**Background**

We rent class sets of small soccer robots to schools. Pupils build a robot from a kit, program it, play table-top matches, then take it apart for the next hire. The kits are leaned on, rammed and rebuilt many times, so we want a robot that pupils can assemble and we can repair cheaply. We need 2,000 kits a year.

**Goals**

- Collect a 40 mm table-tennis ball that lies up to 15 mm off the robot's centre line, push it, and keep it while turning on the spot.
- Drive at 0.5 m/s or more on a smooth, level table.
- Play for two hours on one charge.
- Take drive commands from our Android phones over serial Bluetooth.
- Go together in class with hand tools, without soldering or glue.
- Let us change a worn drive motor without stripping the whole robot.

**Constraints**

- Built up, it fits a storage compartment 230 mm wide, 180 mm long and 85 mm high.
- Mass with cells: 550 g at most.
- Power comes from two of our protected 18650 cells in series, 7.4 V nominal. They are 18.4 mm in diameter, 68 mm long and 2,200 mAh, and are charged outside the robot.
- Our lessons use the Arduino Uno R3, 68.6 × 53.3 mm. Its USB socket must be reachable on the finished robot.
- It must withstand a hand pressing down with 50 N on top, 25 N laid on either side above the axle, and a 50 N knock from the front on either front corner.
- Use is indoors and dry.
- Parts and manufacture may cost at most €40 a kit, without cells.

## Design

**Keeping the ball through a turn**

I measure x across the robot, y rearward from the axle and z up from the table. The ball decides the layout. If I push it ahead of the wheels, a spin on the spot throws it outward and away. If its centre rests behind the axle, the same spin presses it into the robot. So I cut a pocket between the wheels.

The pocket is 90 mm wide at the mouth, 50 mm at the back and 90 mm deep, from y = −45 to y = 45. The lower deck's top edge touches the ball 15 mm above the table, where the ball's radius is √(20² − 5²) = 19.4 mm. Its centre therefore rests at y = 25.6. At the mouth it can be 45 − 19.4 = 25.6 mm off centre and still enter.

That contact lies below the ball's centre and lifts it slightly. At the 4.5 m/s² that the tyres can give, the lift is about an eighth of the ball's weight. Squeezed against another robot, though, the ball can ride up. The pocket's back needs a stop 20 mm above the table, which isn't in the model yet.

**Wheels and motors around the pocket**

An in-line gearmotor about 55 mm long would point at the pocket. At the axle the pocket is 35 mm to each side, so the width becomes 2 × (35 + 55 + 27) = 234 mm before any wall is added. That misses 230. A flat right-angle "BO" gearmotor lies fore and aft and takes only 18.6 mm of width. With stock 65 × 27 mm wheels the robot is 203 mm wide.

The 1:48 version turns at 200 rpm free at 6 V, which gives π × 0.065 × 200/60 = 0.68 m/s. A 42 mm wheel would give 0.44 m/s and 1:120 gearing 0.27 m/s; both are too slow.

Four driven wheels would grip better. A gearmotor and wheel weigh 59 g, so a second pair in place of the 13 g caster takes my 481 g estimate to about 586 g, over the limit. I use two driven wheels and a steel ball caster at y = 100.

About 46% of the weight rests on the drive wheels: 0.46 × 0.481 × 9.81 = 2.2 N. With a friction coefficient of 1, each tyre slips at 1.1 N × 32.5 mm, or about 0.036 N m. The motor is rated at 0.03 N m and stalls at 0.08, so on the table the tyres slip first.

The overhung acetal shaft needs care. If all 25 N of the side load reaches one wheel, its lever to the start of the shaft's flats is 16.5 mm. That is 410 N mm on a section modulus of about 10 mm³, or 41 MPa. Acetal yields at about 60 MPa, but my sum leaves out the notch where the flats start, so even a short press isn't shown to be safe. The notch must be worked out, and a metal shaft chosen if it fails. The robot shouldn't be stored under a weight.

A 50 N knock on the front of one tyre would be too much for it: 50 N × 16.5 mm on the same 10 mm³ is up to 83 MPa. So both decks reach 12.5 mm ahead of the tyres and run out in front of them, to 101.5 mm each side of the centre line. These ends are 15 mm deep, from y = −45 to y = −30. At the decks' heights the tyre comes forward only to y = −27.4, so it turns freely and the wheel still pulls off sideways. If one deck takes the whole knock at its outer corner, the end sees 50 N × 30.5 mm on 75 mm³, or 20 MPa, before any concentration at its 5 mm inside corner. Cast acrylic breaks at about 70 MPa.

**Cells above the boards**

The controller lies flat behind the pocket, with its rear edge at y = 115. A 43 mm battery holder behind it would bring the length to 45 + 115 + 43 = 203 mm, which misses 180. I put the holder on the roof. The cells lie side by side, because stacked they would pass 85 mm. The robot is now 171 mm long and 75 mm high.

The motors draw about 0.25 A each while running and the logic 0.1 A. One pair of cells would last 2.2/0.6 = 3.7 hours if the whole charge were usable. The controller asks for 7 V behind a diode, though, or about 3.65 V a cell. How much charge lies below that must be worked out; a step-up regulator on the shield would free it.

**A box made of flat sheet**

A moulded chassis would be tough and quick to assemble. If its tool costs €20,000, that adds €10 to each of the first 2,000 kits, a quarter of the allowed cost. Flat laser-cut pieces need no tool, and a broken one is a cheap spare. Polycarbonate resists knocks better, but it chars under a laser. I choose acrylic and accept that a bad fall can crack it.

Two 2 mm horseshoe decks of red cast acrylic sit 35 mm apart. Between them stand two motor walls, a cross wall and two rear struts, all in nominal 3 mm black acrylic. Cast sheet varies too much in thickness for tabs, so the walls use extruded sheet gauged at 2.9 to 3.2 mm. In 3.3 mm slots this leaves 0.1 to 0.4 mm of play. Over tabs 48 mm apart, the worst toe error is about 0.5°.

Three M3 screws hold each deck, running into nuts trapped in cross-shaped slots in the walls. The nut windows end 6.0 mm from the wall's edge. The 22.4 mm high gearbox starts 6.3 mm from it, so 35 mm is close to the smallest gap that keeps the two apart. Locking fluid crazes acrylic, so the screws have a nylon patch.

The hand load needs the struts. With 50 N on the holder at y = 84.5, the caster carries about 42 N. Without struts this load runs forward to the cross wall at y = 56 and back along the lower deck: 42 N × 44 mm = 1.85 N m. Over the wall's 75 mm width, a 2 mm deck would see 37 MPa, too much for acrylic that is pressed repeatedly. The struts stand under the ends of the holder, the right one at y = 71.5 and the left one at y = 94, clear of the USB socket and the motor plugs. I estimate that the decks then close by 4 mm at 18 MPa, without the concentration at the screw holes, which is still to be worked out. There is 9.7 mm above the tallest socket.

**Keeping the battery out of the motor sockets**

An L293D driver gives 0.6 A per bridge, half the motor's 1.2 A stall current. My shield uses a DRV8833, rated at 1.5 A per bridge, and limits each motor to 0.2 V / 0.16 Ω = 1.25 A. It is a two-layer FR4 board that plugs into the controller. An HC-05 module provides the Bluetooth link.

The battery and motor plugs belong to different keyed series, so the battery can't go into a motor socket. The two motor plugs are alike, but neither motor's leads are long enough to reach the other's socket. All enter level with the board, because the roof leaves no room for fingers above. A diode feeds the controller, so its USB lead can't power the motors, and the holder's slide switch always stops the drive. The battery leads drop through a 4 mm hole in the top deck and round the boards' rear edge. The motor leads run between the decks behind the motor walls.

**Building it and taking it apart**

The motor leads arrive soldered, the shield populated and the holder taped to the top deck. Pupils fit the caster first, then the controller, shield and radio. They bolt each gearmotor to its wall, stand the walls in the lower deck and screw them from below. Then they plug in the motors, add the struts, lower the top deck onto eight tabs and screw it down. The battery plug, wheels, cells and sliding cover follow.

To change a motor, we pull off the wheel, undo two screws through the pocket and the wheel side, unplug it and slide it out sideways. The decks stay together. The caster is slower to change, because its nuts lie under the controller.

**Check against the brief**

- Ball entry: met, 25.6 mm off centre against 15 mm. Keeping the ball in a turn: to be tested.
- Speed: 0.68 m/s without load; to be tested on the table.
- Two hours of play: not shown until the usable charge is known; then to be tested.
- Phone control: provided for; to be tested.
- Size: met, 203 × 171 × 75 mm in 230 × 180 × 85 mm.
- Mass: met by estimate, 481 g of 550 g.
- Cells: met; the bays take 65 to 70 mm lengths, up to 18.8 mm thick. USB access: met, from the left through the 35 mm gap between the decks.
- Classroom assembly without solder or glue: met as delivered; the time it takes is to be tested.
- Motor change: the decks stay together; reaching the left motor's plug, about 42 mm inside the rim, is to be tested.
- 50 N on top and 25 N at the side: to be tested, with the estimates above. A press on one end of the holder tips the robot, because it has a single caster. That stays open: it needs two casters set apart, or skids under the rear corners.
- 50 N on a front corner: to be tested at a deck's outer corner. By estimate the end in front of the tyre sees 20 MPa and the 80 mm of deck behind the pocket about 2.4 MPa, before any concentration at their corners. The tyres, whose shafts wouldn't stand the knock, lie 12.5 mm behind the decks' front edges.
- Indoor, dry use: suits the unsealed boards.
- Cost: not costed; parts and cutting must be priced at 2,000 kits a year against the €40. Sheet parts without tools and stock gearmotors, wheels, holder and boards serve it.

Some weak spots remain. The boards lie about 3 mm inside the open rear rim, without a guard, which must be added. The 10 mm caster ball needs a smooth table. The decks meet a wall 12.5 mm before the tyres, so they take every such knock, and a ball lying there stays ahead of the axle and is harder to collect. The decks' ends in front of the tyres are only 2 mm thick: 25 N pressed down on an outer corner would be 25 N × 30.5 mm on 10 mm³, or 76 MPa, and could snap it. The tyres stand 13 mm higher and keep a flat hand off, but not a thumb. Before release these ends must be made thicker or propped apart. Locking patches and pressed hubs wear with each rebuild, so screws and wheels belong in the spares box.

design.py (build123d, millimetres) builds the pieces and their assembly, and ends with product, the parts list, where each made piece names the folder of its shop programs. Its other words: bodies: what moves as one, the first standing still; joins: how the copies of a body hold; joints: a tree, each at 0 in the pose drawn; holds_by: the pair that keeps a setting, or hand, or load; stops: copies that meet at the end of a range; couples: gears, screws, belts and cables; rolls: how it runs on the floor; cables: drawn only; order: each copy with the way it comes from, and how far; show: about six seconds of the product at work; along: threaded on before the wire is fixed; yearly: how many are made in a year; spec: the ratings, loads, sizes and flows of such a product; drives: what moves each axis. Part 1 of 2:

FILE: design.py
"""Acrylic soccer robot: two driven wheels, a ball caster and a horseshoe chassis that pushes a ball."""
from collections import namedtuple
from math import acos, atan2, cos, degrees, pi, radians, sin, sqrt, tan

from build123d import *


# x runs across the robot, -y is forward, the axle lies over y = 0.
RIGHT, LEFT = -1, 1
SIDES = (RIGHT, LEFT)
UP = (Align.CENTER, Align.CENTER, Align.MIN)
DOWN = (Align.CENTER, Align.CENTER, Align.MAX)

# Chassis
WHEEL_R, WHEEL_W = 32.5, 27
DECK_T, WALL_T, WALL_H = 2, 3, 35
AXLE_Z = WHEEL_R
FLOOR_Z, ROOF_Z = AXLE_Z - WALL_H / 2, AXLE_Z + WALL_H / 2
BELLY_Z, TOP_Z = FLOOR_Z - DECK_T, ROOF_Z + DECK_T
REAR_R = 80
SHOULDER_Y, TIP_Y, ARM_X = 45.5, -45, 71
HORN_X, HORN_Y, HORN_R = 101.5, -30, 5  # the decks run out in front of the tyres, whose shafts couldn't take a knock
MOUTH_X, POCKET_X, POCKET_Y = 45, 25, 45
TIP_R, NOOK_R = 0.8, 1  # the inside corners are rounded so that no crack starts there
WALL_X, WALL_FRONT, WALL_REAR = 50.5, -18, 51
WALL_TABS, WALL_SCREW_Y = (-7.5, 40.5), 11.5
CROSS_Y, CROSS_L, CROSS_TABS = 56, 75, (-25, 25)
TAB_L, TAB_LEAD, SLOT_PLAY = 10, 0.3, 0.3
WALL_STOCK = (WALL_T - 0.1, WALL_T + 0.2)  # the walls' sheet is extruded and gauged, which leaves a tab 0.1 to 0.4 of play
STRUT_L, STRUT_X, STRUT_Y = 14, 38.5, {RIGHT: 71.5, LEFT: 94}  # two struts space the decks under the battery box, clear of all plugs
LEAD_HOLE, LEAD_HOLE_D = (-50, 98.5), 4
PINHOLE, PINHOLE_D = (-49, 69.5), 1.6

# M3 pan screws to ISO 7045 and nuts to ISO 4032
M3, M3_CLEAR, HEAD_D, HEAD_H, NUT_AF, NUT_H = 3, 3.4, 5.6, 2.4, 5.5, 2.4
DECK_SCREW_L, MOTOR_SCREW_L, CASTER_SCREW_L = 12, 25, 6
CHANNEL_W, CHANNEL_L, NUT_SEAT, NUT_PLAY = 3.3, 11.5, 3.3, 0.3  # nut slots in the walls
NUT_WINDOW = 5.6  # close on the flats of an ISO 4032 M3 nut, which it holds against the screw's locking patch

# BO gearmotor: x runs rearward from its shaft, z outward from the wall
GEARBOX_W, GEARBOX_H, GEARBOX_NOSE, GEARBOX_REAR, GEARBOX_WALL = 18.6, 22.4, 11, 26, 1.2
GEARBOX_MID = GEARBOX_W / 2
NECK_END, NECK_W = 38, 17
MOUNT_X, MOUNT_PITCH, MOUNT_D = 20.3, 17.5, 3.1  # the BO gearmotor's two M3 holes
LUG_L, LUG_W, LUG_H, LUG_HOLE = 5, 4.4, 5, 1.4
CASE_SCREW_X, CASE_SCREW_PITCH, CASE_SCREW_D, CASE_SCREW_L, CASE_SCREW_SINK = 24, 11, 1.6, 12, 1.4
SHAFT_D, SHAFT_FLATS, SHAFT_L, SEAT_H = 5.4, 3.6, 7.5, 1.1  # the double-flat shaft of a BO or TT gearmotor
SEAT_Z = GEARBOX_W + SEAT_H  # the hub stops where the flats end
RUN = 0.1  # running play on a diameter or an end face
MOTOR_X, MOTOR_D, MOTOR_FLATS, CAN_L, CAP_L, CAN_T = 27.5, 20, 15, 20, 5, 0.5  # 130-size motor
MOTOR_END = MOTOR_X + CAN_L + CAP_L
ROTOR_D, ARMATURE_D, COMMUTATOR_D, STACK_X, STACK_L = 2, 13, 3.6, 33, 9
TAG_Y, TAG_Z, TAG_L = 6.2, 13.5, 3
STRAP_W, STRAP_T, HOOK_X = 9, 0.8, 32

# Gear train, 24/8 x 24/9 x 20/10 x 30/10 = 48
MODULE, SHIFT, BACKLASH, PRESSURE = 0.5, 0.4, 0.16, radians(20)
PINION_TEETH, CROWN_TEETH, SECOND_TEETH, THIRD_TEETH, OUTPUT_TEETH = 8, (24, 9), (24, 10), (20, 10), 30
PIN_D, PIN_SEAT, GEAR_HUB_D = 1.5, 0.7, 2.8
THIRD_HUB_D = 3.4  # its end runs on the second wheel's face
COLLAR_D = 7  # the output gear's thrust collar runs on the inside of the lid
CROWN_R = MODULE * CROWN_TEETH[0] / 2
THIRD_Y = 4.2
THIRD_AT = (sqrt((MODULE * (THIRD_TEETH[1] + OUTPUT_TEETH) / 2) ** 2 - THIRD_Y**2), THIRD_Y)
SECOND_AT = (THIRD_AT[0], THIRD_Y - MODULE * (SECOND_TEETH[1] + THIRD_TEETH[0]) / 2)
CROWN_AT = (SECOND_AT[0] + sqrt((MODULE * (CROWN_TEETH[1] + SECOND_TEETH[0]) / 2) ** 2 - SECOND_AT[1] ** 2), 0)
GEAR_AXES = (CROWN_AT, SECOND_AT, THIRD_AT)
GEAR_LOW, GEAR_HIGH = GEARBOX_WALL + RUN, GEARBOX_W - GEARBOX_WALL - RUN
SECOND_WHEEL_Z, OUTPUT_WHEEL_Z = (2.3, 4.8), (12, 15.6)
PINION_X, PINION_L = CROWN_AT[0] + CROWN_R - 1.5, 4

# Stock 65 mm wheel for BO gearmotors: z outward from the middle of the tread
RIM_R, BARREL_R, BARREL_T, RIM_HALF, LIP_T = 25.8, 24.2, 1.6, 13.1, 1.4
SPOKES, SPOKE_W, SPOKE_T, WINDOW_IN, WINDOW_OUT = 5, 7.5, 2.4, 10.5, 20.8
FACE_IN, FACE_OUT, DISH_R, DISH_Z, DISH_T = 12.8, 11.4, 6.3, 10.7, 1.8
HUB_R, HUB_END, RIB_T, RIB_H = 4.3, -16.5, 1.2, 5
KEY_W, KEY_H = 2.5, 1
SOCKET_D, SOCKET_FLATS = 5.4, 3.5  # for the double-flat shaft of a BO or TT gearmotor, 0.1 tight over the whole of both flats
LIP_STEP_R, LIP_STEP_H, BOSS_R, BOSS_H = 24.6, 0.3, 2.8, 0.3
FLASH_W, FLASH_H = 0.4, 0.2  # the mould's line round the middle of the tread
CARCASS_R, CROWN_HALF = 31.6, 7
TYRE_T, BEAD_STRETCH = 1.8, 0.55  # a hollow tyre whose beads are stretched by 2.3%
SHOULDER_BLOCKS, SHOULDER_L, SHOULDER_IN = 24, 5.8, 8
CHEVRONS, CHEVRON_L, CHEVRON_IN, CHEVRON_OUT, CHEVRON_SKEW = 20, 5.4, 0.7, 6.6, 4
WHEEL_ANGLE = 25
DRAFT, CORE_DRAFT = 1, 0.7

# Stock holder for two 18650 cells, with a sliding cover and a switch: z from its underside
BOX_L, BOX_W, BOX_H, BOX_T, SEAM_Z, BOX_CORNER, BOX_EDGE = 90, 43, 22, 1.4, 12, 2.2, 1.2
BOX_Y, TAPE_T, TAPE_L, TAPE_W, TAPE_PITCH = 84.5, 0.8, 80, 12, 22  # two strips of foam tape hold the box
BOX_Z = TOP_Z + TAPE_T
SWITCH_WINDOW_W, SWITCH_WINDOW_Z, BEZEL_W = 9.5, (6, 13.5), 0.7
CATCH_Y, CATCH_W, CATCH_H = 3.3, 6.6, 4
NOTCH_Y, NOTCH_W, NOTCH_H = 15, 5, 5
PIT_Z, PIT_D, PIT_DEPTH = 7.5, 2.4, 0.9
SCORE_X, SCORE_W, SCORE_DEPTH = 42.6, 0.4, 0.2  # the cover ends at the line on the +x side
THUMB_X, THUMB_PITCH, THUMB_RIBS, THUMB_STEP, THUMB_W, THUMB_H = 31.5, 2, 4, 1.5, 0.6, 0.25
COVER_SLIDE, COVER_PLAY = 3, 0.1  # the cover slides toward the switch end and then lifts off
RAIL_L, RAIL_IN, RAIL_T, RAIL_TOP = 78, 19.15, 0.8, 16.5  # a lip on each long side backs the cover's wall
HOOKS, HOOK_PITCH, HOOK_L, HOOK_H = 3, 28, 5, 1.6  # lugs in the cover run under hooks in each lip
LATCH_W, LATCH_T, LATCH_ROOT, LATCH_X, BARB_L, BARB_H = 10, 1, 40, 43.8, 0.8, 0.5  # a thumb on the ribs presses the barb free
CELL_D, CELL_L, CELL_Y = 18.4, 68, 9.65  # protected 18650 cells
CELL_Z = BOX_T + CELL_D / 2
BAY_D, BAY_L = 18.9, 72.5  # a bay takes any 18650 from 65 to 70 long and up to 18.8 thick
CRADLES, CRADLE_T = (-15, 22), 1.2  # they reach the cells' centres
PLATE_T, PLATE_W, PLATE_TOP, STAKE_H = 0.8, 15, 17.5, 1  # the posts are staked shut over the plates and the switch's ears
EYE_AT, EYE_D = (4.5, -6), 1.2  # where a wire is hooked into an end contact and soldered
BRACE_T, BRACE_Z = 1.2, 6.5
GRIP_W, GRIP_T, GRIP_PAD_W = 1.2, 1.2, 6.4  # the slot that grips the leads behind their notch
RIVET_D, RIVET_HEAD_D, RIVET_HEAD_H = 2.5, 4.4, 1.5
LINK_PLATE_X = 41.5
END_PLATE_X = LINK_PLATE_X - PLATE_T - RIVET_HEAD_H - BAY_L
SPRING_D, SPRING_TIP_D, SPRING_WIRE, SPRING_COILS, SPRING_FREE = 11.5, 5.5, 0.7, 4, 12.5  # conical, 1.1 N/mm, its coils nest to 2: 5.4 N on a 65 cell, 11 N on a 70
SPRING_L = BAY_L - CELL_L
SWITCH_X, SWITCH_Z, SWITCH_H, SWITCH_L, SWITCH_EARS, SWITCH_PITCH = -41.6, 10, 5.5, 10.5, 14.6, 3.5  # a miniature slide switch
SWITCH_THROW, KNOB, LUG_TIP_X, BAY_X = 3, 3, -35.8, -36.6

# Boards, in the coordinates of an Arduino Uno R3, with its holes and headers
PCB_T, BOARD_L, BOARD_W, PITCH = 1.6, 68.6, 53.3, 2.54
BOARD_AT = (32.5, 115)
BOARD_HOLES = ((13.97, 2.54), (66.04, 7.62), (66.04, 35.56))
SPARE_HOLE, BOARD_HOLE_D, USB_AT = (15.24, 50.8), 3.2, (1.7, 38)
HEADERS = {"power": (27.94, 2.54, 8), "analogue": (50.8, 2.54, 6), "low": (45.72, 50.8, 8), "high": (18.8, 50.8, 10)}  # first pin, pins
SPACER_D, SPACER_H, SOCKET_H, HEADER_H, HEADER_PIN, HEADER_HOLE = 6, 5, 8.5, 2.5, 0.64, 1
CONTACT_GRIP = 0.04  # a socket's spring contacts stand this much closer than a pin is thick
BOARD_Z = FLOOR_Z + SPACER_H
SHIELD_Z = BOARD_Z + PCB_T + SOCKET_H + HEADER_H
SHIELD_BITE, SHIELD_CORNER = 3, 1
ICSP_HEADERS = ((64.9, 27.9, 2, 3), (18, 46, 3, 2))  # middle, columns and rows; no solder pin of the shield stands over them
Series = namedtuple("Series", "pitch width height back mouth pin hole plug")  # back and mouth: from the solder pins; plug: its length
JST = {"XH": Series(2.5, 7.4, 6.1, 2.2, 9.2, 0.64, 1, 7.5), "PH": Series(2, 5.9, 4.8, 0.25, 6.25, 0.5, 0.75, 6.85)}  # JST side-entry sockets
JST_WALL, JST_TAIL, PLUG_OUT, PLUG_KEY = 0.6, 3.4, 2.2, 0.8
PORTS = {"battery": ("XH", 19.5, 14.2, 0), "right": ("PH", 62.35, 19.5, 90), "left": ("PH", 6.25, 49, -90)}  # series, middle of the pins, turn
RADIO_AT, RADIO_L, RADIO_W = (59.5, 37.5), 37, 16
RADIO_PIN_NAMES = ("EN", "VCC", "GND", "TXD", "RXD", "STATE")  # of an HC-05 on its ZS-040 carrier, chips up and pins toward +u, from high v to low
RADIO_PINS = len(RADIO_PIN_NAMES)
RADIO_SOCKET_FROM, RADIO_SOCKET_TO = -1.5, -10

# Ball caster
CASTER_Y, CASTER_PITCH, BALL_D, FLANGE_D, FLANGE_T, CUP_D, CUP_LIP_Z = 100, 21, 10, 28, 1, 14, 2.6


def on_board(u, v):
    """A point of the boards in the robot's x and y; they lie turned by half a turn."""
    return BOARD_AT[0] - u, BOARD_AT[1] - v


def row(count, pitch=PITCH):
    return [(k - (count - 1) / 2) * pitch for k in range(count)]


def header_middle(name):
    u, v, pins = HEADERS[name]
    return u + (pins - 1) * PITCH / 2, v


def header_pins(name):
    u, v, pins = HEADERS[name]
    return [(u + k * PITCH, v) for k in range(pins)]


def port_pins(name):
    series, u, v, turn = PORTS[name]
    return [(u + s * cos(radians(turn)), v + s * sin(radians(turn))) for s in row(2, JST[series].pitch)]


STRUTS = [(side * STRUT_X, STRUT_Y[side]) for side in SIDES]
DECK_SCREWS = [(-WALL_X, WALL_SCREW_Y), (WALL_X, WALL_SCREW_Y), (0, CROSS_Y)]
CASTER_SCREWS = [(x, CASTER_Y) for x in row(2, CASTER_PITCH)]
BOARD_SCREWS = [on_board(*hole) for hole in BOARD_HOLES]


# ---------------------------------------------------------------- chassis
def deck_sketch():
    """The horseshoe that both decks share, with its tab slots and screw holes."""
    with BuildSketch() as deck:
        with Locations((0, SHOULDER_Y)):
            Circle(REAR_R)
            Rectangle(2 * REAR_R, 2 * REAR_R, align=(Align.CENTER, Align.MAX), mode=Mode.SUBTRACT)
        Polygon((-HORN_X, TIP_Y), (HORN_X, TIP_Y), (HORN_X, HORN_Y), (ARM_X, HORN_Y), (ARM_X, SHOULDER_Y),
                (-ARM_X, SHOULDER_Y), (-ARM_X, HORN_Y), (-HORN_X, HORN_Y), align=None)
        Polygon((-MOUTH_X, TIP_Y), (MOUTH_X, TIP_Y), (POCKET_X, POCKET_Y), (-POCKET_X, POCKET_Y), align=None, mode=Mode.SUBTRACT)
        fillet([v for v in deck.vertices() if v.Y < 0 and abs(v.X) > ARM_X - 1], HORN_R)
        fillet([v for v in deck.vertices() if (v.Y < 0 and abs(v.X) < MOUTH_X + 1) or (v.Y > 0 and abs(v.X) > ARM_X + 1)], TIP_R)
        fillet([v for v in deck.vertices() if 0 < v.Y < SHOULDER_Y + 1 and abs(v.X) < ARM_X + 1], NOOK_R)
        with Locations([(side * WALL_X, y) for side in SIDES for y in WALL_TABS] + STRUTS):
            Rectangle(WALL_T + SLOT_PLAY, TAB_L + SLOT_PLAY, mode=Mode.SUBTRACT)
        with Locations([(x, CROSS_Y) for x in CROSS_TABS]):
            Rectangle(TAB_L + SLOT_PLAY, WALL_T + SLOT_PLAY, mode=Mode.SUBTRACT)
        with Locations(DECK_SCREWS):
            Circle(M3_CLEAR / 2, mode=Mode.SUBTRACT)
    return deck.sketch


def make_top_deck():
    with BuildPart() as deck:
        extrude(deck_sketch(), DECK_T)
        with Locations(LEAD_HOLE):
            Hole(LEAD_HOLE_D / 2)
        with Locations(PINHOLE):
            Hole(PINHOLE_D / 2)
    return deck.part


def make_bottom_deck():
    with BuildPart() as deck:
        extrude(deck_sketch(), DECK_T)
        with Locations(BOARD_SCREWS + CASTER_SCREWS):
            Hole(M3_CLEAR / 2)
    return deck.part


def wall_sketch(start, end, tabs, screw=None):
    """A wall with its tabs on the upper and the lower edge, and there a cross-shaped nut slot if it takes a screw."""
    edge = WALL_H / 2
    with BuildSketch() as wall:
        with Locations(((start + end) / 2, 0)):
            Rectangle(end - start, WALL_H)
        with Locations([(x, 0) for x in tabs]):
            Rectangle(TAB_L, WALL_H + 2 * DECK_T)
        chamfer([v for v in wall.vertices() if abs(v.Y) > edge + 1], TAB_LEAD)
        if screw is not None:
            with Locations([(screw, way * (edge - CHANNEL_L / 2)) for way in SIDES]):
                Rectangle(CHANNEL_W, CHANNEL_L, mode=Mode.SUBTRACT)
            with Locations([(screw, way * (edge - NUT_SEAT - (NUT_H + NUT_PLAY) / 2)) for way in SIDES]):
                Rectangle(NUT_WINDOW, NUT_H + NUT_PLAY, mode=Mode.SUBTRACT)
    return wall.sketch


def make_motor_wall():
    with BuildPart() as wall:
        extrude(wall_sketch(WALL_FRONT, WALL_REAR, WALL_TABS, WALL_SCREW_Y), WALL_T)
        with Locations([(MOUNT_X, y) for y in row(2, MOUNT_PITCH)]):  # the two holes of a BO gearmotor
            Hole(M3_CLEAR / 2)
    return wall.part


def make_cross_wall():
    with BuildPart() as wall:
        extrude(wall_sketch(-CROSS_L / 2, CROSS_L / 2, CROSS_TABS, 0), WALL_T)
    return wall.part


def make_rear_strut():
    with BuildPart() as strut:
        extrude(wall_sketch(-STRUT_L / 2, STRUT_L / 2, [0]), WALL_T)
    return strut.part


# ---------------------------------------------------------------- wheel
def flatted(diameter, flats, plane=Plane.XY):
    with BuildSketch(plane) as section:
        Circle(diameter / 2)
        Rectangle(diameter, flats, mode=Mode.INTERSECT)
    return section.sketch


def rim_room():
    """The half section of the hollow behind the spokes."""
    inner = BARREL_R - BARREL_T
    mouth = inner + (FACE_OUT + RIM_HALF) * tan(radians(CORE_DRAFT))
    with BuildSketch(Plane.XZ) as room:
        Polygon((0, -RIM_HALF), (mouth + 0.4, -RIM_HALF), (mouth, -RIM_HALF + 0.4), (inner, FACE_OUT - SPOKE_T), (DISH_R + 2.5, FACE_IN - SPOKE_T),
                (DISH_R + 1, DISH_Z - DISH_T), (0, DISH_Z - DISH_T), align=None)
        fillet([v for v in room.vertices() if v.X > 0 and v.Y > 0], 0.6)
    return room.sketch


def make_rim():
    inner, seat = BARREL_R - BARREL_T, RIM_HALF - LIP_T
    with BuildPart() as rim:
        with BuildSketch(Plane.XZ) as section:
            Polygon((0, -RIM_HALF), (RIM_R, -RIM_HALF), (RIM_R, -seat - 0.1), (BARREL_R, -seat), (BARREL_R, seat), (RIM_R, seat + 0.1), (RIM_R, RIM_HALF),
                    (inner + 0.6, RIM_HALF), (inner, FACE_OUT), (DISH_R + 2.5, FACE_IN), (DISH_R + 0.4, FACE_IN), (DISH_R - 0.4, DISH_Z), (0, DISH_Z), align=None)
            fillet([v for v in section.vertices() if v.Y > FACE_IN - 0.1 and abs(v.X - DISH_R - 2.5) > 0.1], 0.5)
        revolve(axis=Axis.Z)
        with Locations((0, 0, RIM_HALF)):  # the step in the outer lip
            Cylinder(LIP_STEP_R, LIP_STEP_H, align=DOWN, mode=Mode.SUBTRACT)
        with Locations((0, 0, DISH_Z)):
            Cylinder(BOSS_R, BOSS_H, align=UP)
        with Locations([(way * BARREL_R, 0, z) for way in SIDES for z in (0.6 - seat, seat - 0.6)]):  # keys that drive the tyre's beads
            Box(2 * KEY_H, KEY_W, 1.6)
        revolve(rim_room(), Axis.Z, mode=Mode.SUBTRACT)
        with BuildSketch(Plane.XY.offset(DISH_Z - 3)) as windows:
            Circle(WINDOW_OUT)
            Circle(WINDOW_IN, mode=Mode.SUBTRACT)
            with PolarLocations(RIM_R / 2, SPOKES):
                Rectangle(RIM_R, SPOKE_W, mode=Mode.SUBTRACT)
            fillet(windows.vertices(), 2)
        extrude(amount=RIM_HALF, mode=Mode.SUBTRACT)
        with BuildSketch(Plane.XZ):  # hub
            Polygon((0, HUB_END), (HUB_R - 0.4, HUB_END), (HUB_R, HUB_END + 0.4), (HUB_R + 0.25, DISH_Z - 1), (0, DISH_Z - 1), align=None)
        revolve(axis=Axis.Z)
        with BuildSketch(Plane.XY.offset(FACE_OUT - 0.9)):  # a rib behind each spoke
            with PolarLocations(HUB_R - 0.5, SPOKES):
                Rectangle(inner - HUB_R + 1.3, RIB_T, align=(Align.MIN, Align.CENTER))
        extrude(amount=-RIB_H - 1.5, taper=DRAFT)
        extrude(flatted(SOCKET_D, SOCKET_FLATS, Plane.XY.offset(HUB_END)), DISH_Z - DISH_T - HUB_END, mode=Mode.SUBTRACT)
        chamfer(rim.faces().sort_by(Axis.Z)[0].inner_wires()[0].edges(), 0.4)
    return rim.part


def tyre_room():
    """The half section of all that lies inside the carcass, between the beads."""
    bead, crown = RIM_HALF - LIP_T - 1.3, CARCASS_R - TYRE_T
    with BuildSketch(Plane.XZ) as room:
        with BuildLine():
            Polyline((0, bead), (crown, bead), (crown, -bead), (0, -bead), close=True)
        make_face()
        fillet(room.vertices().group_by(Axis.X)[-1], 2.5)
    return room.sketch


def carcass_section():
    half, seat, bead = WHEEL_W / 2, RIM_HALF - LIP_T, BARREL_R - BEAD_STRETCH
    with BuildSketch(Plane.XZ) as section:
        with BuildLine():
            Polyline((RIM_R + 0.1, RIM_HALF), (RIM_R + 0.1, seat + 0.1), (bead, seat), (bead, -seat), (RIM_R + 0.1, -seat - 0.1), (RIM_R + 0.1, -RIM_HALF))
            for way in SIDES:
                flank = (CARCASS_R - 2.4, way * (half - 0.4))
                ThreePointArc((RIM_R + 0.1, way * RIM_HALF), (RIM_R + 1.6, way * half), flank)
                TangentArc((CARCASS_R, way * CROWN_HALF), flank, tangent=(0, way))
            Line((CARCASS_R, CROWN_HALF), (CARCASS_R, -CROWN_HALF))
        make_face()
    return section.sketch


def tread_block(corners):
    """One block of the tread; its corners are given round and across the tyre."""
    edge, foot = WHEEL_W / 2 - 0.7, CARCASS_R - 2.9
    with BuildPart() as block:
        with BuildSketch(Plane.XZ.rotated((0, 0, -45))):
            with BuildLine():
                Polyline((WHEEL_R - 2.1, edge), (foot, edge), (foot, -edge), (WHEEL_R - 2.1, -edge))
                for way in SIDES:
                    TangentArc((WHEEL_R, way * CROWN_HALF), (WHEEL_R - 2.1, way * edge), tangent=(0, way))
                Line((WHEEL_R, CROWN_HALF), (WHEEL_R, -CROWN_HALF))
            make_face()
        revolve(axis=Axis.Z, revolution_arc=90)
        with BuildSketch(Plane.YZ.offset(WHEEL_R + 0.5)):
            Polygon(*corners, align=None)
        extrude(amount=5, dir=(-1, 0, 0), mode=Mode.INTERSECT)
    return block.part


def make_tyre():
    half, skew = CHEVRON_L / 2, CHEVRON_SKEW / 2
    with BuildPart() as tyre:
        revolve(carcass_section(), Axis.Z)
        Cylinder(CARCASS_R + FLASH_H, FLASH_W)
        for way, stagger in ((RIGHT, 0), (LEFT, 0.5)):
            near, far = way * CHEVRON_IN, way * CHEVRON_OUT
            block = tread_block([(skew - half, near), (skew + half, near), (half - skew, far), (-half - skew, far)][::way])
            with PolarLocations(0, CHEVRONS, (stagger + 0.25) * 360 / CHEVRONS):
                add(block)
            near, far, length = way * SHOULDER_IN, way * WHEEL_W / 2, SHOULDER_L / 2
            block = tread_block([(-length, near), (length, near), (length, far), (-length, far)][::way])
            with PolarLocations(0, SHOULDER_BLOCKS, (stagger / 2 + 0.2) * 360 / SHOULDER_BLOCKS):
                add(block)
        revolve(tyre_room(), Axis.Z, mode=Mode.SUBTRACT)
        Box(2 * (BARREL_R + KEY_H), KEY_W, WHEEL_W, mode=Mode.SUBTRACT)  # notches for the rim's keys
    return tyre.part


# ---------------------------------------------------------------- gearmotor
def across(x):
    """A plane across the motor's axis; its own x lies along the gearbox's height."""
    return Plane((x, 0, GEARBOX_MID), (0, 1, 0), (1, 0, 0))


def gear_sketch(teeth, shift, plane):
    """Involute teeth, one of them on +x."""
    pitch_r = MODULE * teeth / 2
    base, root, tip = pitch_r * cos(PRESSURE), pitch_r + MODULE * (shift - 1.25), pitch_r + MODULE * min(shift + 1, 1.1)
    involute = lambda angle: tan(angle) - angle
    half = (MODULE * (pi / 2 + 2 * shift * tan(PRESSURE)) - BACKLASH / 2) / (2 * pitch_r) + involute(PRESSURE)
    foot = max(base, root + 0.05)
    radii = (foot, (foot + tip) / 2, tip)
    polar = lambda r, angle: (r * cos(angle), r * sin(angle))
    with BuildSketch(plane) as gear:
        with BuildLine():
            for k in range(teeth):
                middle, step = 2 * pi * k / teeth, 2 * pi / teeth
                widths = [half - involute(acos(min(base / r, 1))) for r in radii]
                for way in SIDES:
                    Line(polar(root, middle + way * widths[0]), polar(foot, middle + way * widths[0]))
                    ThreePointArc([polar(r, middle + way * w) for r, w in zip(radii, widths)])
                Line(polar(tip, middle - widths[2]), polar(tip, middle + widths[2]))
                Line(polar(root, middle + widths[0]), polar(root, middle + step - widths[0]))
        make_face()
    return gear.sketch


def gearbox(half):
    """One half of the cream housing: the bottom lies on the wall, the top faces the wheel."""
    screws = [(CASE_SCREW_X, y) for y in row(2, CASE_SCREW_PITCH)]
    room = GEARBOX_W - 2 * GEARBOX_WALL
    with BuildPart() as case:
        with BuildSketch() as outline:
            with Locations((-GEARBOX_NOSE, 0)):
                Rectangle(GEARBOX_NOSE + GEARBOX_REAR, GEARBOX_H, align=(Align.MIN, Align.CENTER))
            fillet(outline.vertices().group_by(Axis.X)[0], 4)
        extrude(amount=GEARBOX_W)
        fillet(case.edges().filter_by(Plane.XY), 0.6)
        extrude(flatted(GEARBOX_H - 0.4, NECK_W, across(GEARBOX_REAR)), NECK_END - GEARBOX_REAR)
        with BuildSketch(across(-GEARBOX_NOSE)):
            RectangleRounded(LUG_H, LUG_W, 1.8)
        extrude(amount=-LUG_L)
        with Locations(across(-GEARBOX_NOSE - LUG_L)):
            Cylinder(LUG_HOLE / 2, LUG_L - 1, align=UP, mode=Mode.SUBTRACT)
        with Locations((HOOK_X, 0, GEARBOX_MID)):  # hooks for the strap
            Box(2, 3.6, NECK_W + 2 * STRAP_T)
        with BuildSketch(Plane.XY.offset(GEARBOX_WALL)) as gears:  # room for the gears
            with Locations((GEARBOX_WALL - GEARBOX_NOSE, 0)):
                Rectangle(GEARBOX_NOSE + CROWN_AT[0] - GEARBOX_WALL, GEARBOX_H - 2 * GEARBOX_WALL, align=(Align.MIN, Align.CENTER))
            fillet(gears.vertices().group_by(Axis.X)[0], 3)
            with Locations(CROWN_AT):
                Circle(CROWN_R + 1)
        extrude(amount=room, mode=Mode.SUBTRACT)
        with Locations(across(CROWN_AT[0])):
            Cylinder(3, MOTOR_X - CROWN_AT[0], align=UP, mode=Mode.SUBTRACT)
        extrude(flatted(MOTOR_D, MOTOR_FLATS, across(MOTOR_X)), CAN_L, mode=Mode.SUBTRACT)
        with Locations((0, 0, GEARBOX_WALL)):  # the output shaft's inner bush
            Cylinder(3, 2.5, align=UP)
            Cylinder((4 + RUN) / 2, 2.5, align=UP, mode=Mode.SUBTRACT)
        with Locations((0, 0, GEARBOX_MID)):
            Cylinder((SHAFT_D + RUN) / 2, GEARBOX_W, align=UP, mode=Mode.SUBTRACT)
        with Locations([(x, y, GEARBOX_MID) for x, y in GEAR_AXES]):
            Cylinder(PIN_D / 2, room + 2 * PIN_SEAT, mode=Mode.SUBTRACT)
        with Locations([(MOUNT_X, y) for y in row(2, MOUNT_PITCH)]):
            Hole(MOUNT_D / 2)
        with Locations([(x, y, GEARBOX_W) for x, y in screws]):
            CounterBoreHole(CASE_SCREW_D / 2, CASE_SCREW_D + 0.1, CASE_SCREW_SINK, CASE_SCREW_L + 3)
        split(bisect_by=Plane.XY.offset(GEARBOX_MID), keep=half)
    return case.part


def make_gearbox_base():
    return gearbox(Keep.BOTTOM)


def make_gearbox_lid():
    return gearbox(Keep.TOP)


def make_gear_pin():
    with BuildPart() as pin:
        with Locations((0, 0, GEARBOX_MID)):
            Cylinder(PIN_D / 2, GEARBOX_W - 2 * GEARBOX_WALL + 2 * PIN_SEAT)
    return pin.part


def make_crown_gear():
    disc, root, tip = 5.3, GEARBOX_MID - 2.85, GEARBOX_MID - 1.85
    with BuildPart() as gear:
        extrude(gear_sketch(CROWN_TEETH[1], SHIFT, Plane.XY.offset(2)), disc - 2)
        with Locations((0, 0, disc)):
            Cylinder(CROWN_R + 0.7, root - disc, align=UP)
        with BuildSketch(Plane.YZ.offset(CROWN_R - 0.3)):
            Polygon((-0.42, root), (0.42, root), (0.1, tip), (-0.1, tip), align=None)
        blade = extrude(amount=0.9, mode=Mode.PRIVATE)
        with PolarLocations(0, CROWN_TEETH[0]):
            add(blade)
        with Locations((0, 0, GEAR_LOW)):
            Cylinder(GEAR_HUB_D / 2, GEAR_HIGH - GEAR_LOW, align=UP)
        Hole((PIN_D + RUN) / 2)
    return gear.part


def compound_gear(teeth, wheel, pinion, foot, hub_d):
    """A wheel and a pinion, each between two heights, on one hub that begins at foot."""
    with BuildPart() as gear:
        extrude(gear_sketch(teeth[0], -SHIFT, Plane.XY.offset(wheel[0])), wheel[1] - wheel[0])
        extrude(gear_sketch(teeth[1], SHIFT, Plane.XY.offset(pinion[0])), pinion[1] - pinion[0])
        with Locations((0, 0, foot)):
            Cylinder(hub_d / 2, GEAR_HIGH - foot, align=UP)
        Hole((PIN_D + RUN) / 2)
    return gear.part


def make_second_gear():
    return compound_gear(SECOND_TEETH, SECOND_WHEEL_Z, (8.2, 11.5), GEAR_LOW, GEAR_HUB_D)


def make_third_gear():
    return compound_gear(THIRD_TEETH, (8.5, 11.2), (11.2, 16), SECOND_WHEEL_Z[1] + RUN, THIRD_HUB_D)


def make_output_gear():
    low, high = OUTPUT_WHEEL_Z
    with BuildPart() as gear:
        extrude(gear_sketch(OUTPUT_TEETH, -SHIFT, Plane.XY.offset(low)), high - low)
        with BuildSketch(Plane.XZ):
            Polygon((0, GEAR_LOW), (2, GEAR_LOW), (2, 5), (SHAFT_D / 2, 6), (SHAFT_D / 2, SEAT_Z), (0, SEAT_Z), align=None)
        revolve(axis=Axis.Z)
        with Locations((0, 0, high)):
            Cylinder(COLLAR_D / 2, GEAR_HIGH - high, align=UP)
        extrude(flatted(SHAFT_D, SHAFT_FLATS, Plane.XY.offset(SEAT_Z)), SHAFT_L)
        chamfer(gear.faces().sort_by(Axis.Z)[-1].edges(), 0.4)
    return gear.part


def make_motor_can():
    with BuildPart() as can:
        extrude(flatted(MOTOR_D, MOTOR_FLATS, across(MOTOR_X)), CAN_L)
        extrude(flatted(MOTOR_D - 2 * CAN_T, MOTOR_FLATS - 2 * CAN_T, across(MOTOR_X + CAN_T)), CAN_L, mode=Mode.SUBTRACT)
        with Locations(across(MOTOR_X)):  # front bush
            Cylinder(3, 1.6, align=DOWN)
            Hole((ROTOR_D + RUN / 2) / 2)
    return can.part


def make_motor_magnet():
    with BuildPart() as magnet:
        with BuildSketch(across(STACK_X - 1.5)):
            Circle(MOTOR_D / 2 - CAN_T)
            Circle(ARMATURE_D / 2 + 0.4, mode=Mode.SUBTRACT)
            Rectangle(MOTOR_D, 12, align=(Align.MIN, Align.CENTER), mode=Mode.INTERSECT)
        extrude(amount=STACK_L + 3)
    return magnet.part


def make_motor_cap():
    with BuildPart() as cap:  # one piece with its metal tags and brushes
        extrude(flatted(MOTOR_D, MOTOR_FLATS, across(MOTOR_X + CAN_L)), CAP_L)
        fillet(cap.faces().sort_by(Axis.X)[-1].edges(), 1)
        extrude(flatted(MOTOR_D - 4, MOTOR_FLATS - 4, across(MOTOR_X + CAN_L)), CAP_L - 1.5, mode=Mode.SUBTRACT)
        with Locations(across(MOTOR_END)):  # rear bush
            Cylinder(3, 2, align=UP)
            Hole((ROTOR_D + RUN / 2) / 2)
        with Locations([(MOTOR_END, y, TAG_Z) for y in (-TAG_Y, TAG_Y)]):  # solder tags
            Box(TAG_L, 0.4, 2, align=(Align.MIN, Align.CENTER, Align.CENTER))
        with Locations([(MOTOR_X + CAN_L + 1.7, way * (COMMUTATOR_D / 2 + 0.13), GEARBOX_MID) for way in SIDES]):  # leaf brushes
            Box(2, 0.2, MOTOR_FLATS - 3)
    return cap.part


def make_motor_rotor():
    """Shaft, three wound poles and the commutator, along z from the motor's front face."""
    stack, start = STACK_X - MOTOR_X, PINION_X - MOTOR_X
    with BuildPart() as rotor:  # steel, copper and insulation as one piece
        with BuildSketch(Plane.XY.offset(stack)):
            Circle(ARMATURE_D / 2)
            with PolarLocations(ARMATURE_D / 2, 3, 60):
                Rectangle(7, 1.6, mode=Mode.SUBTRACT)
        extrude(amount=STACK_L)
        with BuildSketch(Plane.XY.offset(stack - 2)):
            with PolarLocations(3.2, 3):
                RectangleRounded(3.4, 4.6, 1)
        extrude(amount=STACK_L + 4)
        with Locations((0, 0, CAN_T + RUN)):
            Cylinder(COMMUTATOR_D / 2, CAN_L + CAP_L - 1.5 - CAN_T - 2 * RUN, align=UP)
        with Locations((0, 0, start)):
            Cylinder(ROTOR_D / 2, CAN_L + CAP_L + 2.5 - start, align=UP)
    return rotor.part


def make_motor_pinion():
    with BuildPart() as pinion:
        extrude(gear_sketch(PINION_TEETH, SHIFT, Plane.XY), PINION_L)
        Hole(ROTOR_D / 2)
    return pinion.part


def make_motor_strap():
    start = HOOK_X - 4
    with BuildPart() as strap:
        with BuildSketch(Plane.XZ.shift_origin((start, 0, GEARBOX_MID))):
            length = MOTOR_END - start
            RectangleRounded(2 * (length + STRAP_T), NECK_W + 2 * STRAP_T, 2 + STRAP_T)
            RectangleRounded(2 * length, NECK_W, 2, mode=Mode.SUBTRACT)
            split(bisect_by=Plane.YZ)
        extrude(amount=STRAP_W / 2, both=True)
        with Locations((HOOK_X - 1, 0, GEARBOX_MID)):
            Box(5, 4.5, GEARBOX_H, align=(Align.MIN, Align.CENTER, Align.CENTER), mode=Mode.SUBTRACT)
        with Locations(across(MOTOR_END)):
            Hole(3.1, 2)
    return strap.part


# ---------------------------------------------------------------- battery box
def box_half(way, inset=0):
    """The box's outside (or, inset by its wall, its room) below (-1) or above (1) the seam."""
    depth = (SEAM_Z if way < 0 else BOX_H - SEAM_Z) - inset
    with BuildPart() as half:
        with BuildSketch(Plane.XY.offset(SEAM_Z)):
            RectangleRounded(BOX_L - 2 * inset, BOX_W - 2 * inset, BOX_CORNER - inset)
        extrude(amount=way * depth, taper=DRAFT)
        fillet(half.faces().sort_by(Axis.Z)[0 if way < 0 else -1].edges(), max(BOX_EDGE - inset, 0.4))
    return half.part


def end_notch(y, width, z):
    """A notch in the switch end, from the seam to the height z."""
    with BuildPart() as notch:
        with BuildSketch(Plane.XY.offset(SEAM_Z)):
            with Locations((-BOX_L / 2 + BOX_T / 2, y)):
                Rectangle(BOX_T + 0.8, width)
        extrude(amount=z - SEAM_Z, taper=DRAFT)
    return notch.part


def box_shell(way):
    """The wall below (-1) or above (1) the seam, with the line that runs round each end and the bezels of the switch and the leads."""
    with BuildPart() as skin:
        with Locations([(side * SCORE_X, 0, 0) for side in SIDES]):
            Box(SCORE_W, 2 * BOX_W, BOX_H, align=UP)
        with Locations((-BOX_L / 2, -CELL_Y, sum(SWITCH_WINDOW_Z) / 2)):
            Box(BOX_T, SWITCH_WINDOW_W + 2 * BEZEL_W, SWITCH_WINDOW_Z[1] - SWITCH_WINDOW_Z[0] + 2 * BEZEL_W)
        with Locations((-BOX_L / 2, NOTCH_Y, SEAM_Z)):
            Box(BOX_T, NOTCH_W + 2 * BEZEL_W, NOTCH_H + BEZEL_W, align=DOWN)
        add(box_half(way, SCORE_DEPTH), mode=Mode.SUBTRACT)
    with BuildPart() as shell:
        add(box_half(way))
        add(box_half(way, BOX_T), mode=Mode.SUBTRACT)
        add(skin.part, mode=Mode.SUBTRACT)
        add(end_notch(-CELL_Y, SWITCH_WINDOW_W, SWITCH_WINDOW_Z[way > 0]), mode=Mode.SUBTRACT)
    return shell.part


def post_places(y, width):
    return [y + way * (width / 2 + 0.1) for way in SIDES]


def staked_posts(x, y, width, low, top):
    """Two posts that shut in the edges of a plate of that width between two heights."""
    with BuildPart() as posts:
        with BuildSketch(Plane.XY.offset(BOX_T)):
            with Locations([(x, at) for at in post_places(y, width)]):
                Rectangle(PLATE_T + 3, 3.2)
        extrude(amount=top + STAKE_H - BOX_T, taper=CORE_DRAFT)
        with Locations((x, y, low)):
            Box(PLATE_T, width, top - low, align=UP, mode=Mode.SUBTRACT)
    return posts.part


def rail():
    """The lip on the +y side, with an L-shaped slot for each of the cover's lugs."""
    back, root = RAIL_IN + RAIL_T, BOX_W / 2 - BOX_T + 0.2
    with BuildPart() as lip:
        with BuildSketch(Plane.YZ):
            Polygon((RAIL_IN, SEAM_Z - 1.5), (root, SEAM_Z - 3.5), (root, SEAM_Z), (back, SEAM_Z), (back, RAIL_TOP - 0.6), (back - 0.4, RAIL_TOP), (RAIL_IN, RAIL_TOP), align=None)
        extrude(amount=RAIL_L / 2, both=True)
        with Locations([(x - COVER_SLIDE / 2, RAIL_IN, SEAM_Z) for x in row(HOOKS, HOOK_PITCH)]):
            Box(HOOK_L + COVER_SLIDE + 4 * COVER_PLAY, 4 * RAIL_T, HOOK_H + COVER_PLAY, align=UP, mode=Mode.SUBTRACT)
            with Locations((-COVER_SLIDE / 2, 0)):
                Box(HOOK_L + 4 * COVER_PLAY, 4 * RAIL_T, BOX_H, align=UP, mode=Mode.SUBTRACT)
    return lip.part


def high_end():
    """The box's end that rises to the cover's top, with the window and the ledge for the latch."""
    roof = BOX_H - BOX_T
    with BuildPart() as seam:  # the seam runs on round this end as a line
        with Locations((0, 0, SEAM_Z)):
            Box(2 * BOX_L, 2 * BOX_W, SCORE_W, align=UP)
        add(box_half(1, SCORE_DEPTH), mode=Mode.SUBTRACT)
    with BuildPart() as end:
        add(box_shell(1))
        add(seam.part, mode=Mode.SUBTRACT)
        split(bisect_by=Plane.YZ.offset(SCORE_X + COVER_PLAY / 2), keep=Keep.TOP)
        with Locations((BOX_L / 2, 0, roof)):
            Box(4 * BOX_T, LATCH_W + 4 * COVER_PLAY, LATCH_T + BARB_H + 4 * COVER_PLAY, align=DOWN, mode=Mode.SUBTRACT)
            Box(BOX_L - 2 * (LATCH_X - COVER_PLAY), LATCH_W + 4 * COVER_PLAY, BARB_H + COVER_PLAY, align=UP, mode=Mode.SUBTRACT)
    return end.part


def make_battery_box():
    wall = BOX_L / 2 - BOX_T
    with BuildPart() as base:
        add(box_shell(-1))
        add(high_end())
        add(end_notch(CATCH_Y, CATCH_W, SEAM_Z - CATCH_H), mode=Mode.SUBTRACT)
        add(end_notch(NOTCH_Y, NOTCH_W, SEAM_Z - NOTCH_H), mode=Mode.SUBTRACT)
        with BuildSketch(Plane.XY.offset(BOX_T)):  # cradles for the cells
            with Locations([(x, 0) for x in CRADLES]):
                Rectangle(CRADLE_T, BOX_W - 2 * BOX_T + 0.4)
        extrude(amount=CELL_Z - BOX_T, taper=DRAFT)
        with Locations([Plane.YZ.shift_origin((0, way * CELL_Y, BOX_T + BAY_D / 2)) for way in SIDES]):
            Cylinder(BAY_D / 2, CRADLES[1] * 2 + 4, mode=Mode.SUBTRACT)
        add([rail(), mirror(rail(), Plane.XZ, mode=Mode.PRIVATE)])
        for way in SIDES:
            add(staked_posts(END_PLATE_X, way * CELL_Y, PLATE_W, BOX_T, PLATE_TOP))
        add(staked_posts(LINK_PLATE_X, 0, PLATE_W + 2 * CELL_Y, BOX_T, PLATE_TOP))
        add(staked_posts(SWITCH_X, -CELL_Y, SWITCH_EARS, SWITCH_Z - SWITCH_H / 2, SWITCH_Z + SWITCH_H / 2))
        with BuildSketch(Plane.XY.offset(BOX_T)):  # braces that lead the cells' thrust from the posts into the end walls
            with Locations([(-wall - 0.2, y) for way in SIDES for y in post_places(way * CELL_Y, PLATE_W)]):
                Rectangle(wall + END_PLATE_X - 1, BRACE_T, align=(Align.MIN, Align.CENTER))
        extrude(amount=BRACE_Z - BOX_T, taper=CORE_DRAFT)
        with BuildSketch(Plane.XY.offset(BOX_T)):
            with Locations([(wall - 0.3, y) for y in post_places(0, PLATE_W + 2 * CELL_Y)] + [(0.3 - wall, y) for y in post_places(-CELL_Y, SWITCH_EARS)]):
                Rectangle(BRACE_T, 2 * BRACE_T)
        extrude(amount=SEAM_Z - 0.5 - BOX_T, taper=CORE_DRAFT)
        with BuildSketch(Plane.XY.offset(BOX_T)):  # a pad behind the notch, whose slot squeezes the leads by 0.2
            with Locations((-wall - 0.2, NOTCH_Y)):
                Rectangle(GRIP_T + 0.3, GRIP_PAD_W, align=(Align.MIN, Align.CENTER))
        extrude(amount=SEAM_Z - 0.2 - BOX_T, taper=CORE_DRAFT)
        with BuildSketch(Plane.XY.offset(SEAM_Z - NOTCH_H)):
            with Locations((-wall, NOTCH_Y)):
                Rectangle(3 * GRIP_T, GRIP_W - 0.05)
        extrude(amount=NOTCH_H, taper=-CORE_DRAFT, mode=Mode.SUBTRACT)
        with Locations(Plane.XZ.shift_origin((0, 0, PIT_Z)).offset(BOX_W / 2)):  # the small hole in the front
            Hole(PIT_D / 2, PIT_DEPTH)
    return base.part


def make_battery_cover():
    roof = BOX_H - BOX_T
    with BuildPart() as cover:
        add(box_shell(1))
        split(bisect_by=Plane.YZ.offset(SCORE_X - COVER_PLAY / 2), keep=Keep.BOTTOM)
        with BuildSketch(Plane.XY.offset(SEAM_Z)):  # the tab that steps the seam
            with Locations((-BOX_L / 2 + BOX_T / 2, CATCH_Y)):
                Rectangle(BOX_T, CATCH_W - 0.3)
        extrude(amount=0.15 - CATCH_H, taper=DRAFT)
        with Locations([(x, way * (RAIL_IN + RAIL_T), SEAM_Z) for x in row(HOOKS, HOOK_PITCH) for way in SIDES]):  # lugs
            Box(HOOK_L, 2 * RAIL_T, HOOK_H, align=UP)
        with BuildSketch(Plane.XZ):  # the latch, whose barb has a lead-in of 35 degrees
            top, tip, heel = roof - COVER_PLAY, LATCH_X + BARB_L, SCORE_X - 0.5
            Polygon((LATCH_ROOT, roof + 0.2), (LATCH_ROOT, top - LATCH_T), (tip, top - LATCH_T), (tip, roof - 0.05), (LATCH_X, roof + BARB_H), (LATCH_X, top), (heel, top), (heel, roof + 0.2), align=None)
        extrude(amount=LATCH_W / 2, both=True)
        for k in range(THUMB_RIBS):  # the thumb's ribs make an arrow that points the way to open
            with Locations((THUMB_X + k * THUMB_PITCH, 0, BOX_H)):
                Box(THUMB_W, (k + 1) * THUMB_STEP, THUMB_H, align=UP)
    return cover.part


def contact_plate(rivets, eyes=()):
    """About the cells' axes, with y upward."""
    with BuildPart() as plate:
        with BuildSketch():
            with Locations((0, BOX_T - CELL_Z)):
                Rectangle(PLATE_W + rivets[-1] - rivets[0], PLATE_TOP - BOX_T, align=(Align.CENTER, Align.MIN))
            with Locations([(x, 0) for x in rivets]):
                Circle(RIVET_D / 2 + 0.05, mode=Mode.SUBTRACT)
            for eye in eyes:
                with Locations(eye):
                    Circle(EYE_D / 2, mode=Mode.SUBTRACT)
        extrude(amount=PLATE_T)
    return plate.part


def make_end_contact():
    return contact_plate([0], [EYE_AT])


def make_link_contact():
    return contact_plate([-CELL_Y, CELL_Y])


def make_contact_rivet():
    with BuildPart() as rivet:
        with BuildSketch(Plane.XZ):
            with BuildLine():
                head, dome = RIVET_HEAD_D / 2, (RIVET_HEAD_D**2 / 4 + RIVET_HEAD_H**2) / (2 * RIVET_HEAD_H)
                Polyline((head, 0), (RIVET_D / 2, 0), (RIVET_D / 2, -PLATE_T), (head, -PLATE_T))
                RadiusArc((head, -PLATE_T), (0, -PLATE_T - RIVET_HEAD_H), dome)
                Line((0, -PLATE_T - RIVET_HEAD_H), (0, RIVET_HEAD_H))
                RadiusArc((0, RIVET_HEAD_H), (head, 0), dome)
            make_face()
        revolve(axis=Axis.Z)
    return rivet.part


def make_contact_spring():
    with BuildPart() as spring:  # the coil is drawn as the hollow cone that it fills
        Cone(SPRING_D / 2, SPRING_TIP_D / 2, SPRING_L, align=UP)
        Cone(SPRING_D / 2 - SPRING_WIRE, SPRING_TIP_D / 2 - SPRING_WIRE, SPRING_L, align=UP, mode=Mode.SUBTRACT)
    return spring.part


def make_cell():
    with BuildPart() as cell:
        Cylinder(CELL_D / 2, CELL_L - 1.2, align=UP)
        chamfer(cell.edges().filter_by(GeomType.CIRCLE), 0.4)
        Cylinder(3.3, CELL_L, align=UP)
    return cell.part


def make_switch():
    """Along z from the middle of its front plate to the tips of its three lugs."""
    with BuildPart() as switch:
        Box(SWITCH_EARS, SWITCH_H, PLATE_T)
        Box(SWITCH_L, SWITCH_H, 4, align=UP)
        with Locations([(x, 0) for x in row(3, SWITCH_PITCH)]):
            Box(0.5, 2.4, LUG_TIP_X - SWITCH_X, align=UP)
        Box(KNOB + SWITCH_THROW, KNOB + RUN, PLATE_T, mode=Mode.SUBTRACT)
        with Locations((0, 0, PLATE_T / 2)):
            Box(KNOB + SWITCH_THROW + 3.2, KNOB + 1.1, 2.1, align=UP, mode=Mode.SUBTRACT)
    return switch.part


def make_switch_knob():
    with BuildPart() as knob:
        with Locations((0, 0, PLATE_T / 2 + RUN / 2)):
            Box(KNOB + 3, KNOB + 1, 2, align=UP)
            Box(KNOB, KNOB, 3.6, align=DOWN)
    return knob.part


def make_foam_tape():
    with BuildPart() as tape:
        Box(TAPE_L, TAPE_W, TAPE_T, align=UP)
    return tape.part

# ---------------------------------------------------------------- boards
def make_controller():
    """Arduino Uno R3 with its processor, power jack and programming headers."""
    corner = (Align.MIN, Align.MIN, Align.MIN)
    with BuildPart() as uno:  # its parts are drawn as blocks
        with BuildSketch():
            edge = BOARD_L - PITCH
            Polygon((0, 0), (edge, 0), (edge, 2.5), (BOARD_L, 5), (BOARD_L, 38), (edge, 40.5), (edge, BOARD_W - 1.5), (edge - 1.5, BOARD_W), (0, BOARD_W), align=None)
            with Locations(*BOARD_HOLES, SPARE_HOLE):
                Circle(BOARD_HOLE_D / 2, mode=Mode.SUBTRACT)
        extrude(amount=PCB_T)
        for u, v, size in ((28.5, 11.5, (36, 10, 8)), (-2, 3.3, (13, 9, 10.8)), (4, 14.5, (6.5, 6, 1.8)), (17, 32, (5, 5, 1)), (13, 24, (11, 4.5, 3.5))):
            with Locations((u, v, PCB_T)):
                Box(*size, align=corner)
        with Locations((18, 9.5, PCB_T), (25, 9.5, PCB_T)):
            Cylinder(3.1, 5.5, align=UP)
        for u, v, columns, rows in ICSP_HEADERS:
            with Locations((u, v, PCB_T)):
                Box(columns * PITCH, rows * PITCH, HEADER_H, align=UP)
                with GridLocations(PITCH, PITCH, columns, rows):
                    Box(HEADER_PIN, HEADER_PIN, SOCKET_H, align=UP)
        with Locations(Plane.YZ.shift_origin((0, 7.8, PCB_T + 6.4))):
            Cylinder(3.1, 18, mode=Mode.SUBTRACT)
    return uno.part


def make_usb_socket():  # USB type B
    with BuildPart() as socket:
        Box(16, 12, 10.8, align=UP)
        with Locations((-8, 0, 5.8)):
            Box(18, 8.5, 7.8, mode=Mode.SUBTRACT)
        with Locations((-3, 0, 5.8)):
            Box(8, 5.6, 3.2)
    return socket.part


def make_socket_strip(pins):
    with BuildPart() as strip:
        Box(pins * PITCH, PITCH, SOCKET_H, align=UP)
        with Locations([(x, 0, SOCKET_H) for x in row(pins)]):
            Box(HEADER_PIN - CONTACT_GRIP, HEADER_PIN - CONTACT_GRIP, 6.5, align=DOWN, mode=Mode.SUBTRACT)
    return strip.part


def make_pin_header(pins):
    """A 2.54 mm pin header that hangs under the shield."""
    with BuildPart() as strip:
        Box(pins * PITCH, PITCH, HEADER_H, align=DOWN)
        with Locations([(x, 0, PCB_T + 1.4) for x in row(pins)]):
            Box(HEADER_PIN, HEADER_PIN, PCB_T + 1.4 + HEADER_H + 6, align=DOWN)
    return strip.part


def make_motor_shield():
    with BuildPart() as shield:
        with BuildSketch() as outline:
            Rectangle(BOARD_L, BOARD_W, align=(Align.MIN, Align.MIN))
            fillet([v for v in outline.vertices() if v.X < 1 or v.Y > 1], SHIELD_CORNER)
            with Locations((BOARD_L, 0)):
                Circle(SHIELD_BITE, mode=Mode.SUBTRACT)
            with Locations(BOARD_HOLES[1]):
                Circle(BOARD_HOLE_D / 2, mode=Mode.SUBTRACT)
            with Locations([pin for name in HEADERS for pin in header_pins(name)] + [(RADIO_AT[0], RADIO_AT[1] + v) for v in row(RADIO_PINS)]):
                Circle(HEADER_HOLE / 2, mode=Mode.SUBTRACT)
            for name, (series, *_) in PORTS.items():
                with Locations(port_pins(name)):
                    Circle(JST[series].hole / 2, mode=Mode.SUBTRACT)
        extrude(amount=PCB_T)
    return shield.part


def jst_socket(series):
    """Two poles about the middle of their solder pins; the plug enters from -y, and a slot in the roof keys it."""
    pitch, width, height, back, mouth, pin, _, length = JST[series]
    depth = length - PLUG_OUT
    with BuildPart() as socket:
        with Locations((0, -mouth)):
            Box(width, mouth - back, height, align=(Align.CENTER, Align.MIN, Align.MIN))
        with Locations((0, -mouth, height / 2)):
            Box(width - 2 * JST_WALL, 2 * depth, height - 2 * JST_WALL, mode=Mode.SUBTRACT)
            Box(PLUG_KEY + 2 * RUN, 2 * depth, height, align=UP, mode=Mode.SUBTRACT)
        with Locations([(x, pin / 2, (height + pin) / 2) for x in row(2, pitch)]):
            Box(pin, mouth - 1, pin, align=(Align.CENTER, Align.MAX, Align.MAX))
            Box(pin, pin, (height + pin) / 2 + JST_TAIL, align=(Align.CENTER, Align.MAX, Align.MAX))
    return socket.part


def jst_plug(series):
    """The housing with its two crimped contacts, as it sits in its socket."""
    pitch, width, height, _, mouth, pin, _, length = JST[series]
    rear, front = -mouth - PLUG_OUT, (Align.CENTER, Align.MIN, Align.CENTER)
    with BuildPart() as plug:
        with Locations((0, rear, height / 2)):
            Box(width - 2 * JST_WALL - RUN, length, height - 2 * JST_WALL - RUN, align=front)
            chamfer(plug.faces().sort_by(Axis.Y)[-1].edges(), 0.3)
            Box(PLUG_KEY, length - 0.5, height / 2, align=(Align.CENTER, Align.MIN, Align.MIN))
            Box(width, 0.8, height - JST_WALL, align=front)  # the flange that fingers pull on
            with Locations([(x, 0) for x in row(2, pitch)]):
                Box(pin - CONTACT_GRIP, length, pin - CONTACT_GRIP, align=front, mode=Mode.SUBTRACT)
                Box(1.5, 2.5, 1.8, align=front, mode=Mode.SUBTRACT)
    return plug.part


def make_battery_socket():  # JST S2B-XH-A
    return jst_socket("XH")


def make_battery_plug():  # JST XHP-2
    return jst_plug("XH")


def make_motor_socket():  # JST S2B-PH-K
    return jst_socket("PH")


def make_motor_plug():  # JST PHR-2
    return jst_plug("PH")


def make_radio_socket():
    with BuildPart() as socket:
        with Locations((RADIO_SOCKET_FROM, 0)):
            Box(RADIO_SOCKET_FROM - RADIO_SOCKET_TO, RADIO_PINS * PITCH, PITCH, align=(Align.MAX, Align.CENTER, Align.MIN))
        for y in row(RADIO_PINS):
            with Locations((HEADER_PIN / 2, y, (PITCH + HEADER_PIN) / 2)):
                Box(HEADER_PIN, HEADER_PIN, PCB_T + 3, align=(Align.MAX, Align.CENTER, Align.MAX))
                Box(2, HEADER_PIN, HEADER_PIN, align=(Align.MAX, Align.CENTER, Align.MAX))
            with Locations((RADIO_SOCKET_TO, y, PITCH / 2)):
                Box(13, HEADER_PIN - CONTACT_GRIP, HEADER_PIN - CONTACT_GRIP, mode=Mode.SUBTRACT)
    return socket.part


def make_radio_module():  # HC-05 Bluetooth module
    rear = (Align.MAX, Align.CENTER, Align.MIN)
    with BuildPart() as radio:  # its parts are drawn as blocks
        Box(HEADER_H, RADIO_PINS * PITCH, PITCH, align=rear)
        with Locations([(0, y, PITCH / 2) for y in row(RADIO_PINS)]):
            Box(12, HEADER_PIN, HEADER_PIN)
        with Locations((-HEADER_H, 0, (PITCH + HEADER_PIN) / 2)):
            Box(RADIO_L, RADIO_W, PCB_T, align=rear)
            with Locations((27 - RADIO_L, 0, PCB_T)):
                Box(27, 13, 0.8, align=rear)
                with Locations((-2, 0, 0.8), (-11, 0, 0.8)):
                    Box(7, 7, 1, align=rear)
    return radio.part


def make_spacer():
    with BuildPart() as spacer:
        Cylinder(SPACER_D / 2, SPACER_H, align=UP)
        Hole(BOARD_HOLE_D / 2)
    return spacer.part


# ---------------------------------------------------------------- caster and fasteners
def make_caster_cup():
    with BuildPart() as cup:  # a pressed cup with its bed of small balls, drawn solid
        with Locations((0, 0, BELLY_Z)):
            Cylinder(CUP_D / 2, BELLY_Z - CUP_LIP_Z, align=DOWN)
            fillet(cup.edges().sort_by(Axis.Z)[0], 2)
            Cylinder(FLANGE_D / 2, FLANGE_T, align=DOWN)
        with Locations((0, 0, BALL_D / 2)):
            Sphere((BALL_D + RUN) / 2, mode=Mode.SUBTRACT)
        with Locations([(x, 0) for x in row(2, CASTER_PITCH)]):
            Hole(BOARD_HOLE_D / 2)
    return cup.part


def make_caster_ball():
    with BuildPart() as ball:
        Sphere(BALL_D / 2)
    return ball.part


def make_pan_screw(length, d=M3, head_d=HEAD_D, head_h=HEAD_H):
    with BuildPart() as screw:
        with BuildSketch(Plane.XZ):
            with BuildLine():
                Polyline((head_d / 2, 0.42 * head_h), (head_d / 2, 0), (d / 2, 0), (d / 2, 0.12 * d - length), (0.38 * d, -length), (0, -length), (0, head_h), (0.25 * head_d, head_h))
                RadiusArc((0.25 * head_d, head_h), (head_d / 2, 0.42 * head_h), 0.3 * head_d)
            make_face()
        revolve(axis=Axis.Z)
        for turn in (0, 90):  # cross recess
            with BuildSketch(Plane.XZ.rotated((0, 0, turn))):
                Polygon((-0.1 * head_d, 0.3 * head_h), (0.1 * head_d, 0.3 * head_h), (0.3 * head_d, head_h), (-0.3 * head_d, head_h), align=None)
            extrude(amount=0.065 * head_d, both=True, mode=Mode.SUBTRACT)
    return screw.part


def make_nut():
    with BuildPart() as nut:
        with BuildSketch():
            RegularPolygon(NUT_AF / 2, 6, major_radius=False)
        extrude(amount=NUT_H)
        with BuildSketch(Plane.XZ):
            Polygon((M3 / 2, 0), (NUT_AF / 2, 0), (NUT_AF / 2 + 0.6, 0.45), (NUT_AF / 2 + 0.6, NUT_H - 0.45), (NUT_AF / 2, NUT_H), (M3 / 2, NUT_H), align=None)
        revolve(axis=Axis.Z, mode=Mode.INTERSECT)
    return nut.part


# ---------------------------------------------------------------- places
def drive(side):
    """Where a gearmotor lies on the outer face of its wall."""
    return Plane((side * (WALL_X + WALL_T / 2), 0, AXLE_Z), (0, 1, 0), (side, 0, 0)).location


def in_drive(side, x, y, z):
    return list((drive(side) * Pos(x, y, z)).position)


def meshed(angle, teeth, at, other_teeth, other_at):
    """The angle at which a gear meshes with one that stands at that angle."""
    way = degrees(atan2(other_at[1] - at[1], other_at[0] - at[0]))
    return way + 180 + 180 / other_teeth - (angle - way) * teeth / other_teeth


THIRD_ANGLE = meshed(WHEEL_ANGLE, OUTPUT_TEETH, (0, 0), THIRD_TEETH[1], THIRD_AT)
SECOND_ANGLE = meshed(THIRD_ANGLE, THIRD_TEETH[0], THIRD_AT, SECOND_TEETH[1], SECOND_AT)
CROWN_ANGLE = meshed(SECOND_ANGLE, SECOND_TEETH[0], SECOND_AT, CROWN_TEETH[1], CROWN_AT)
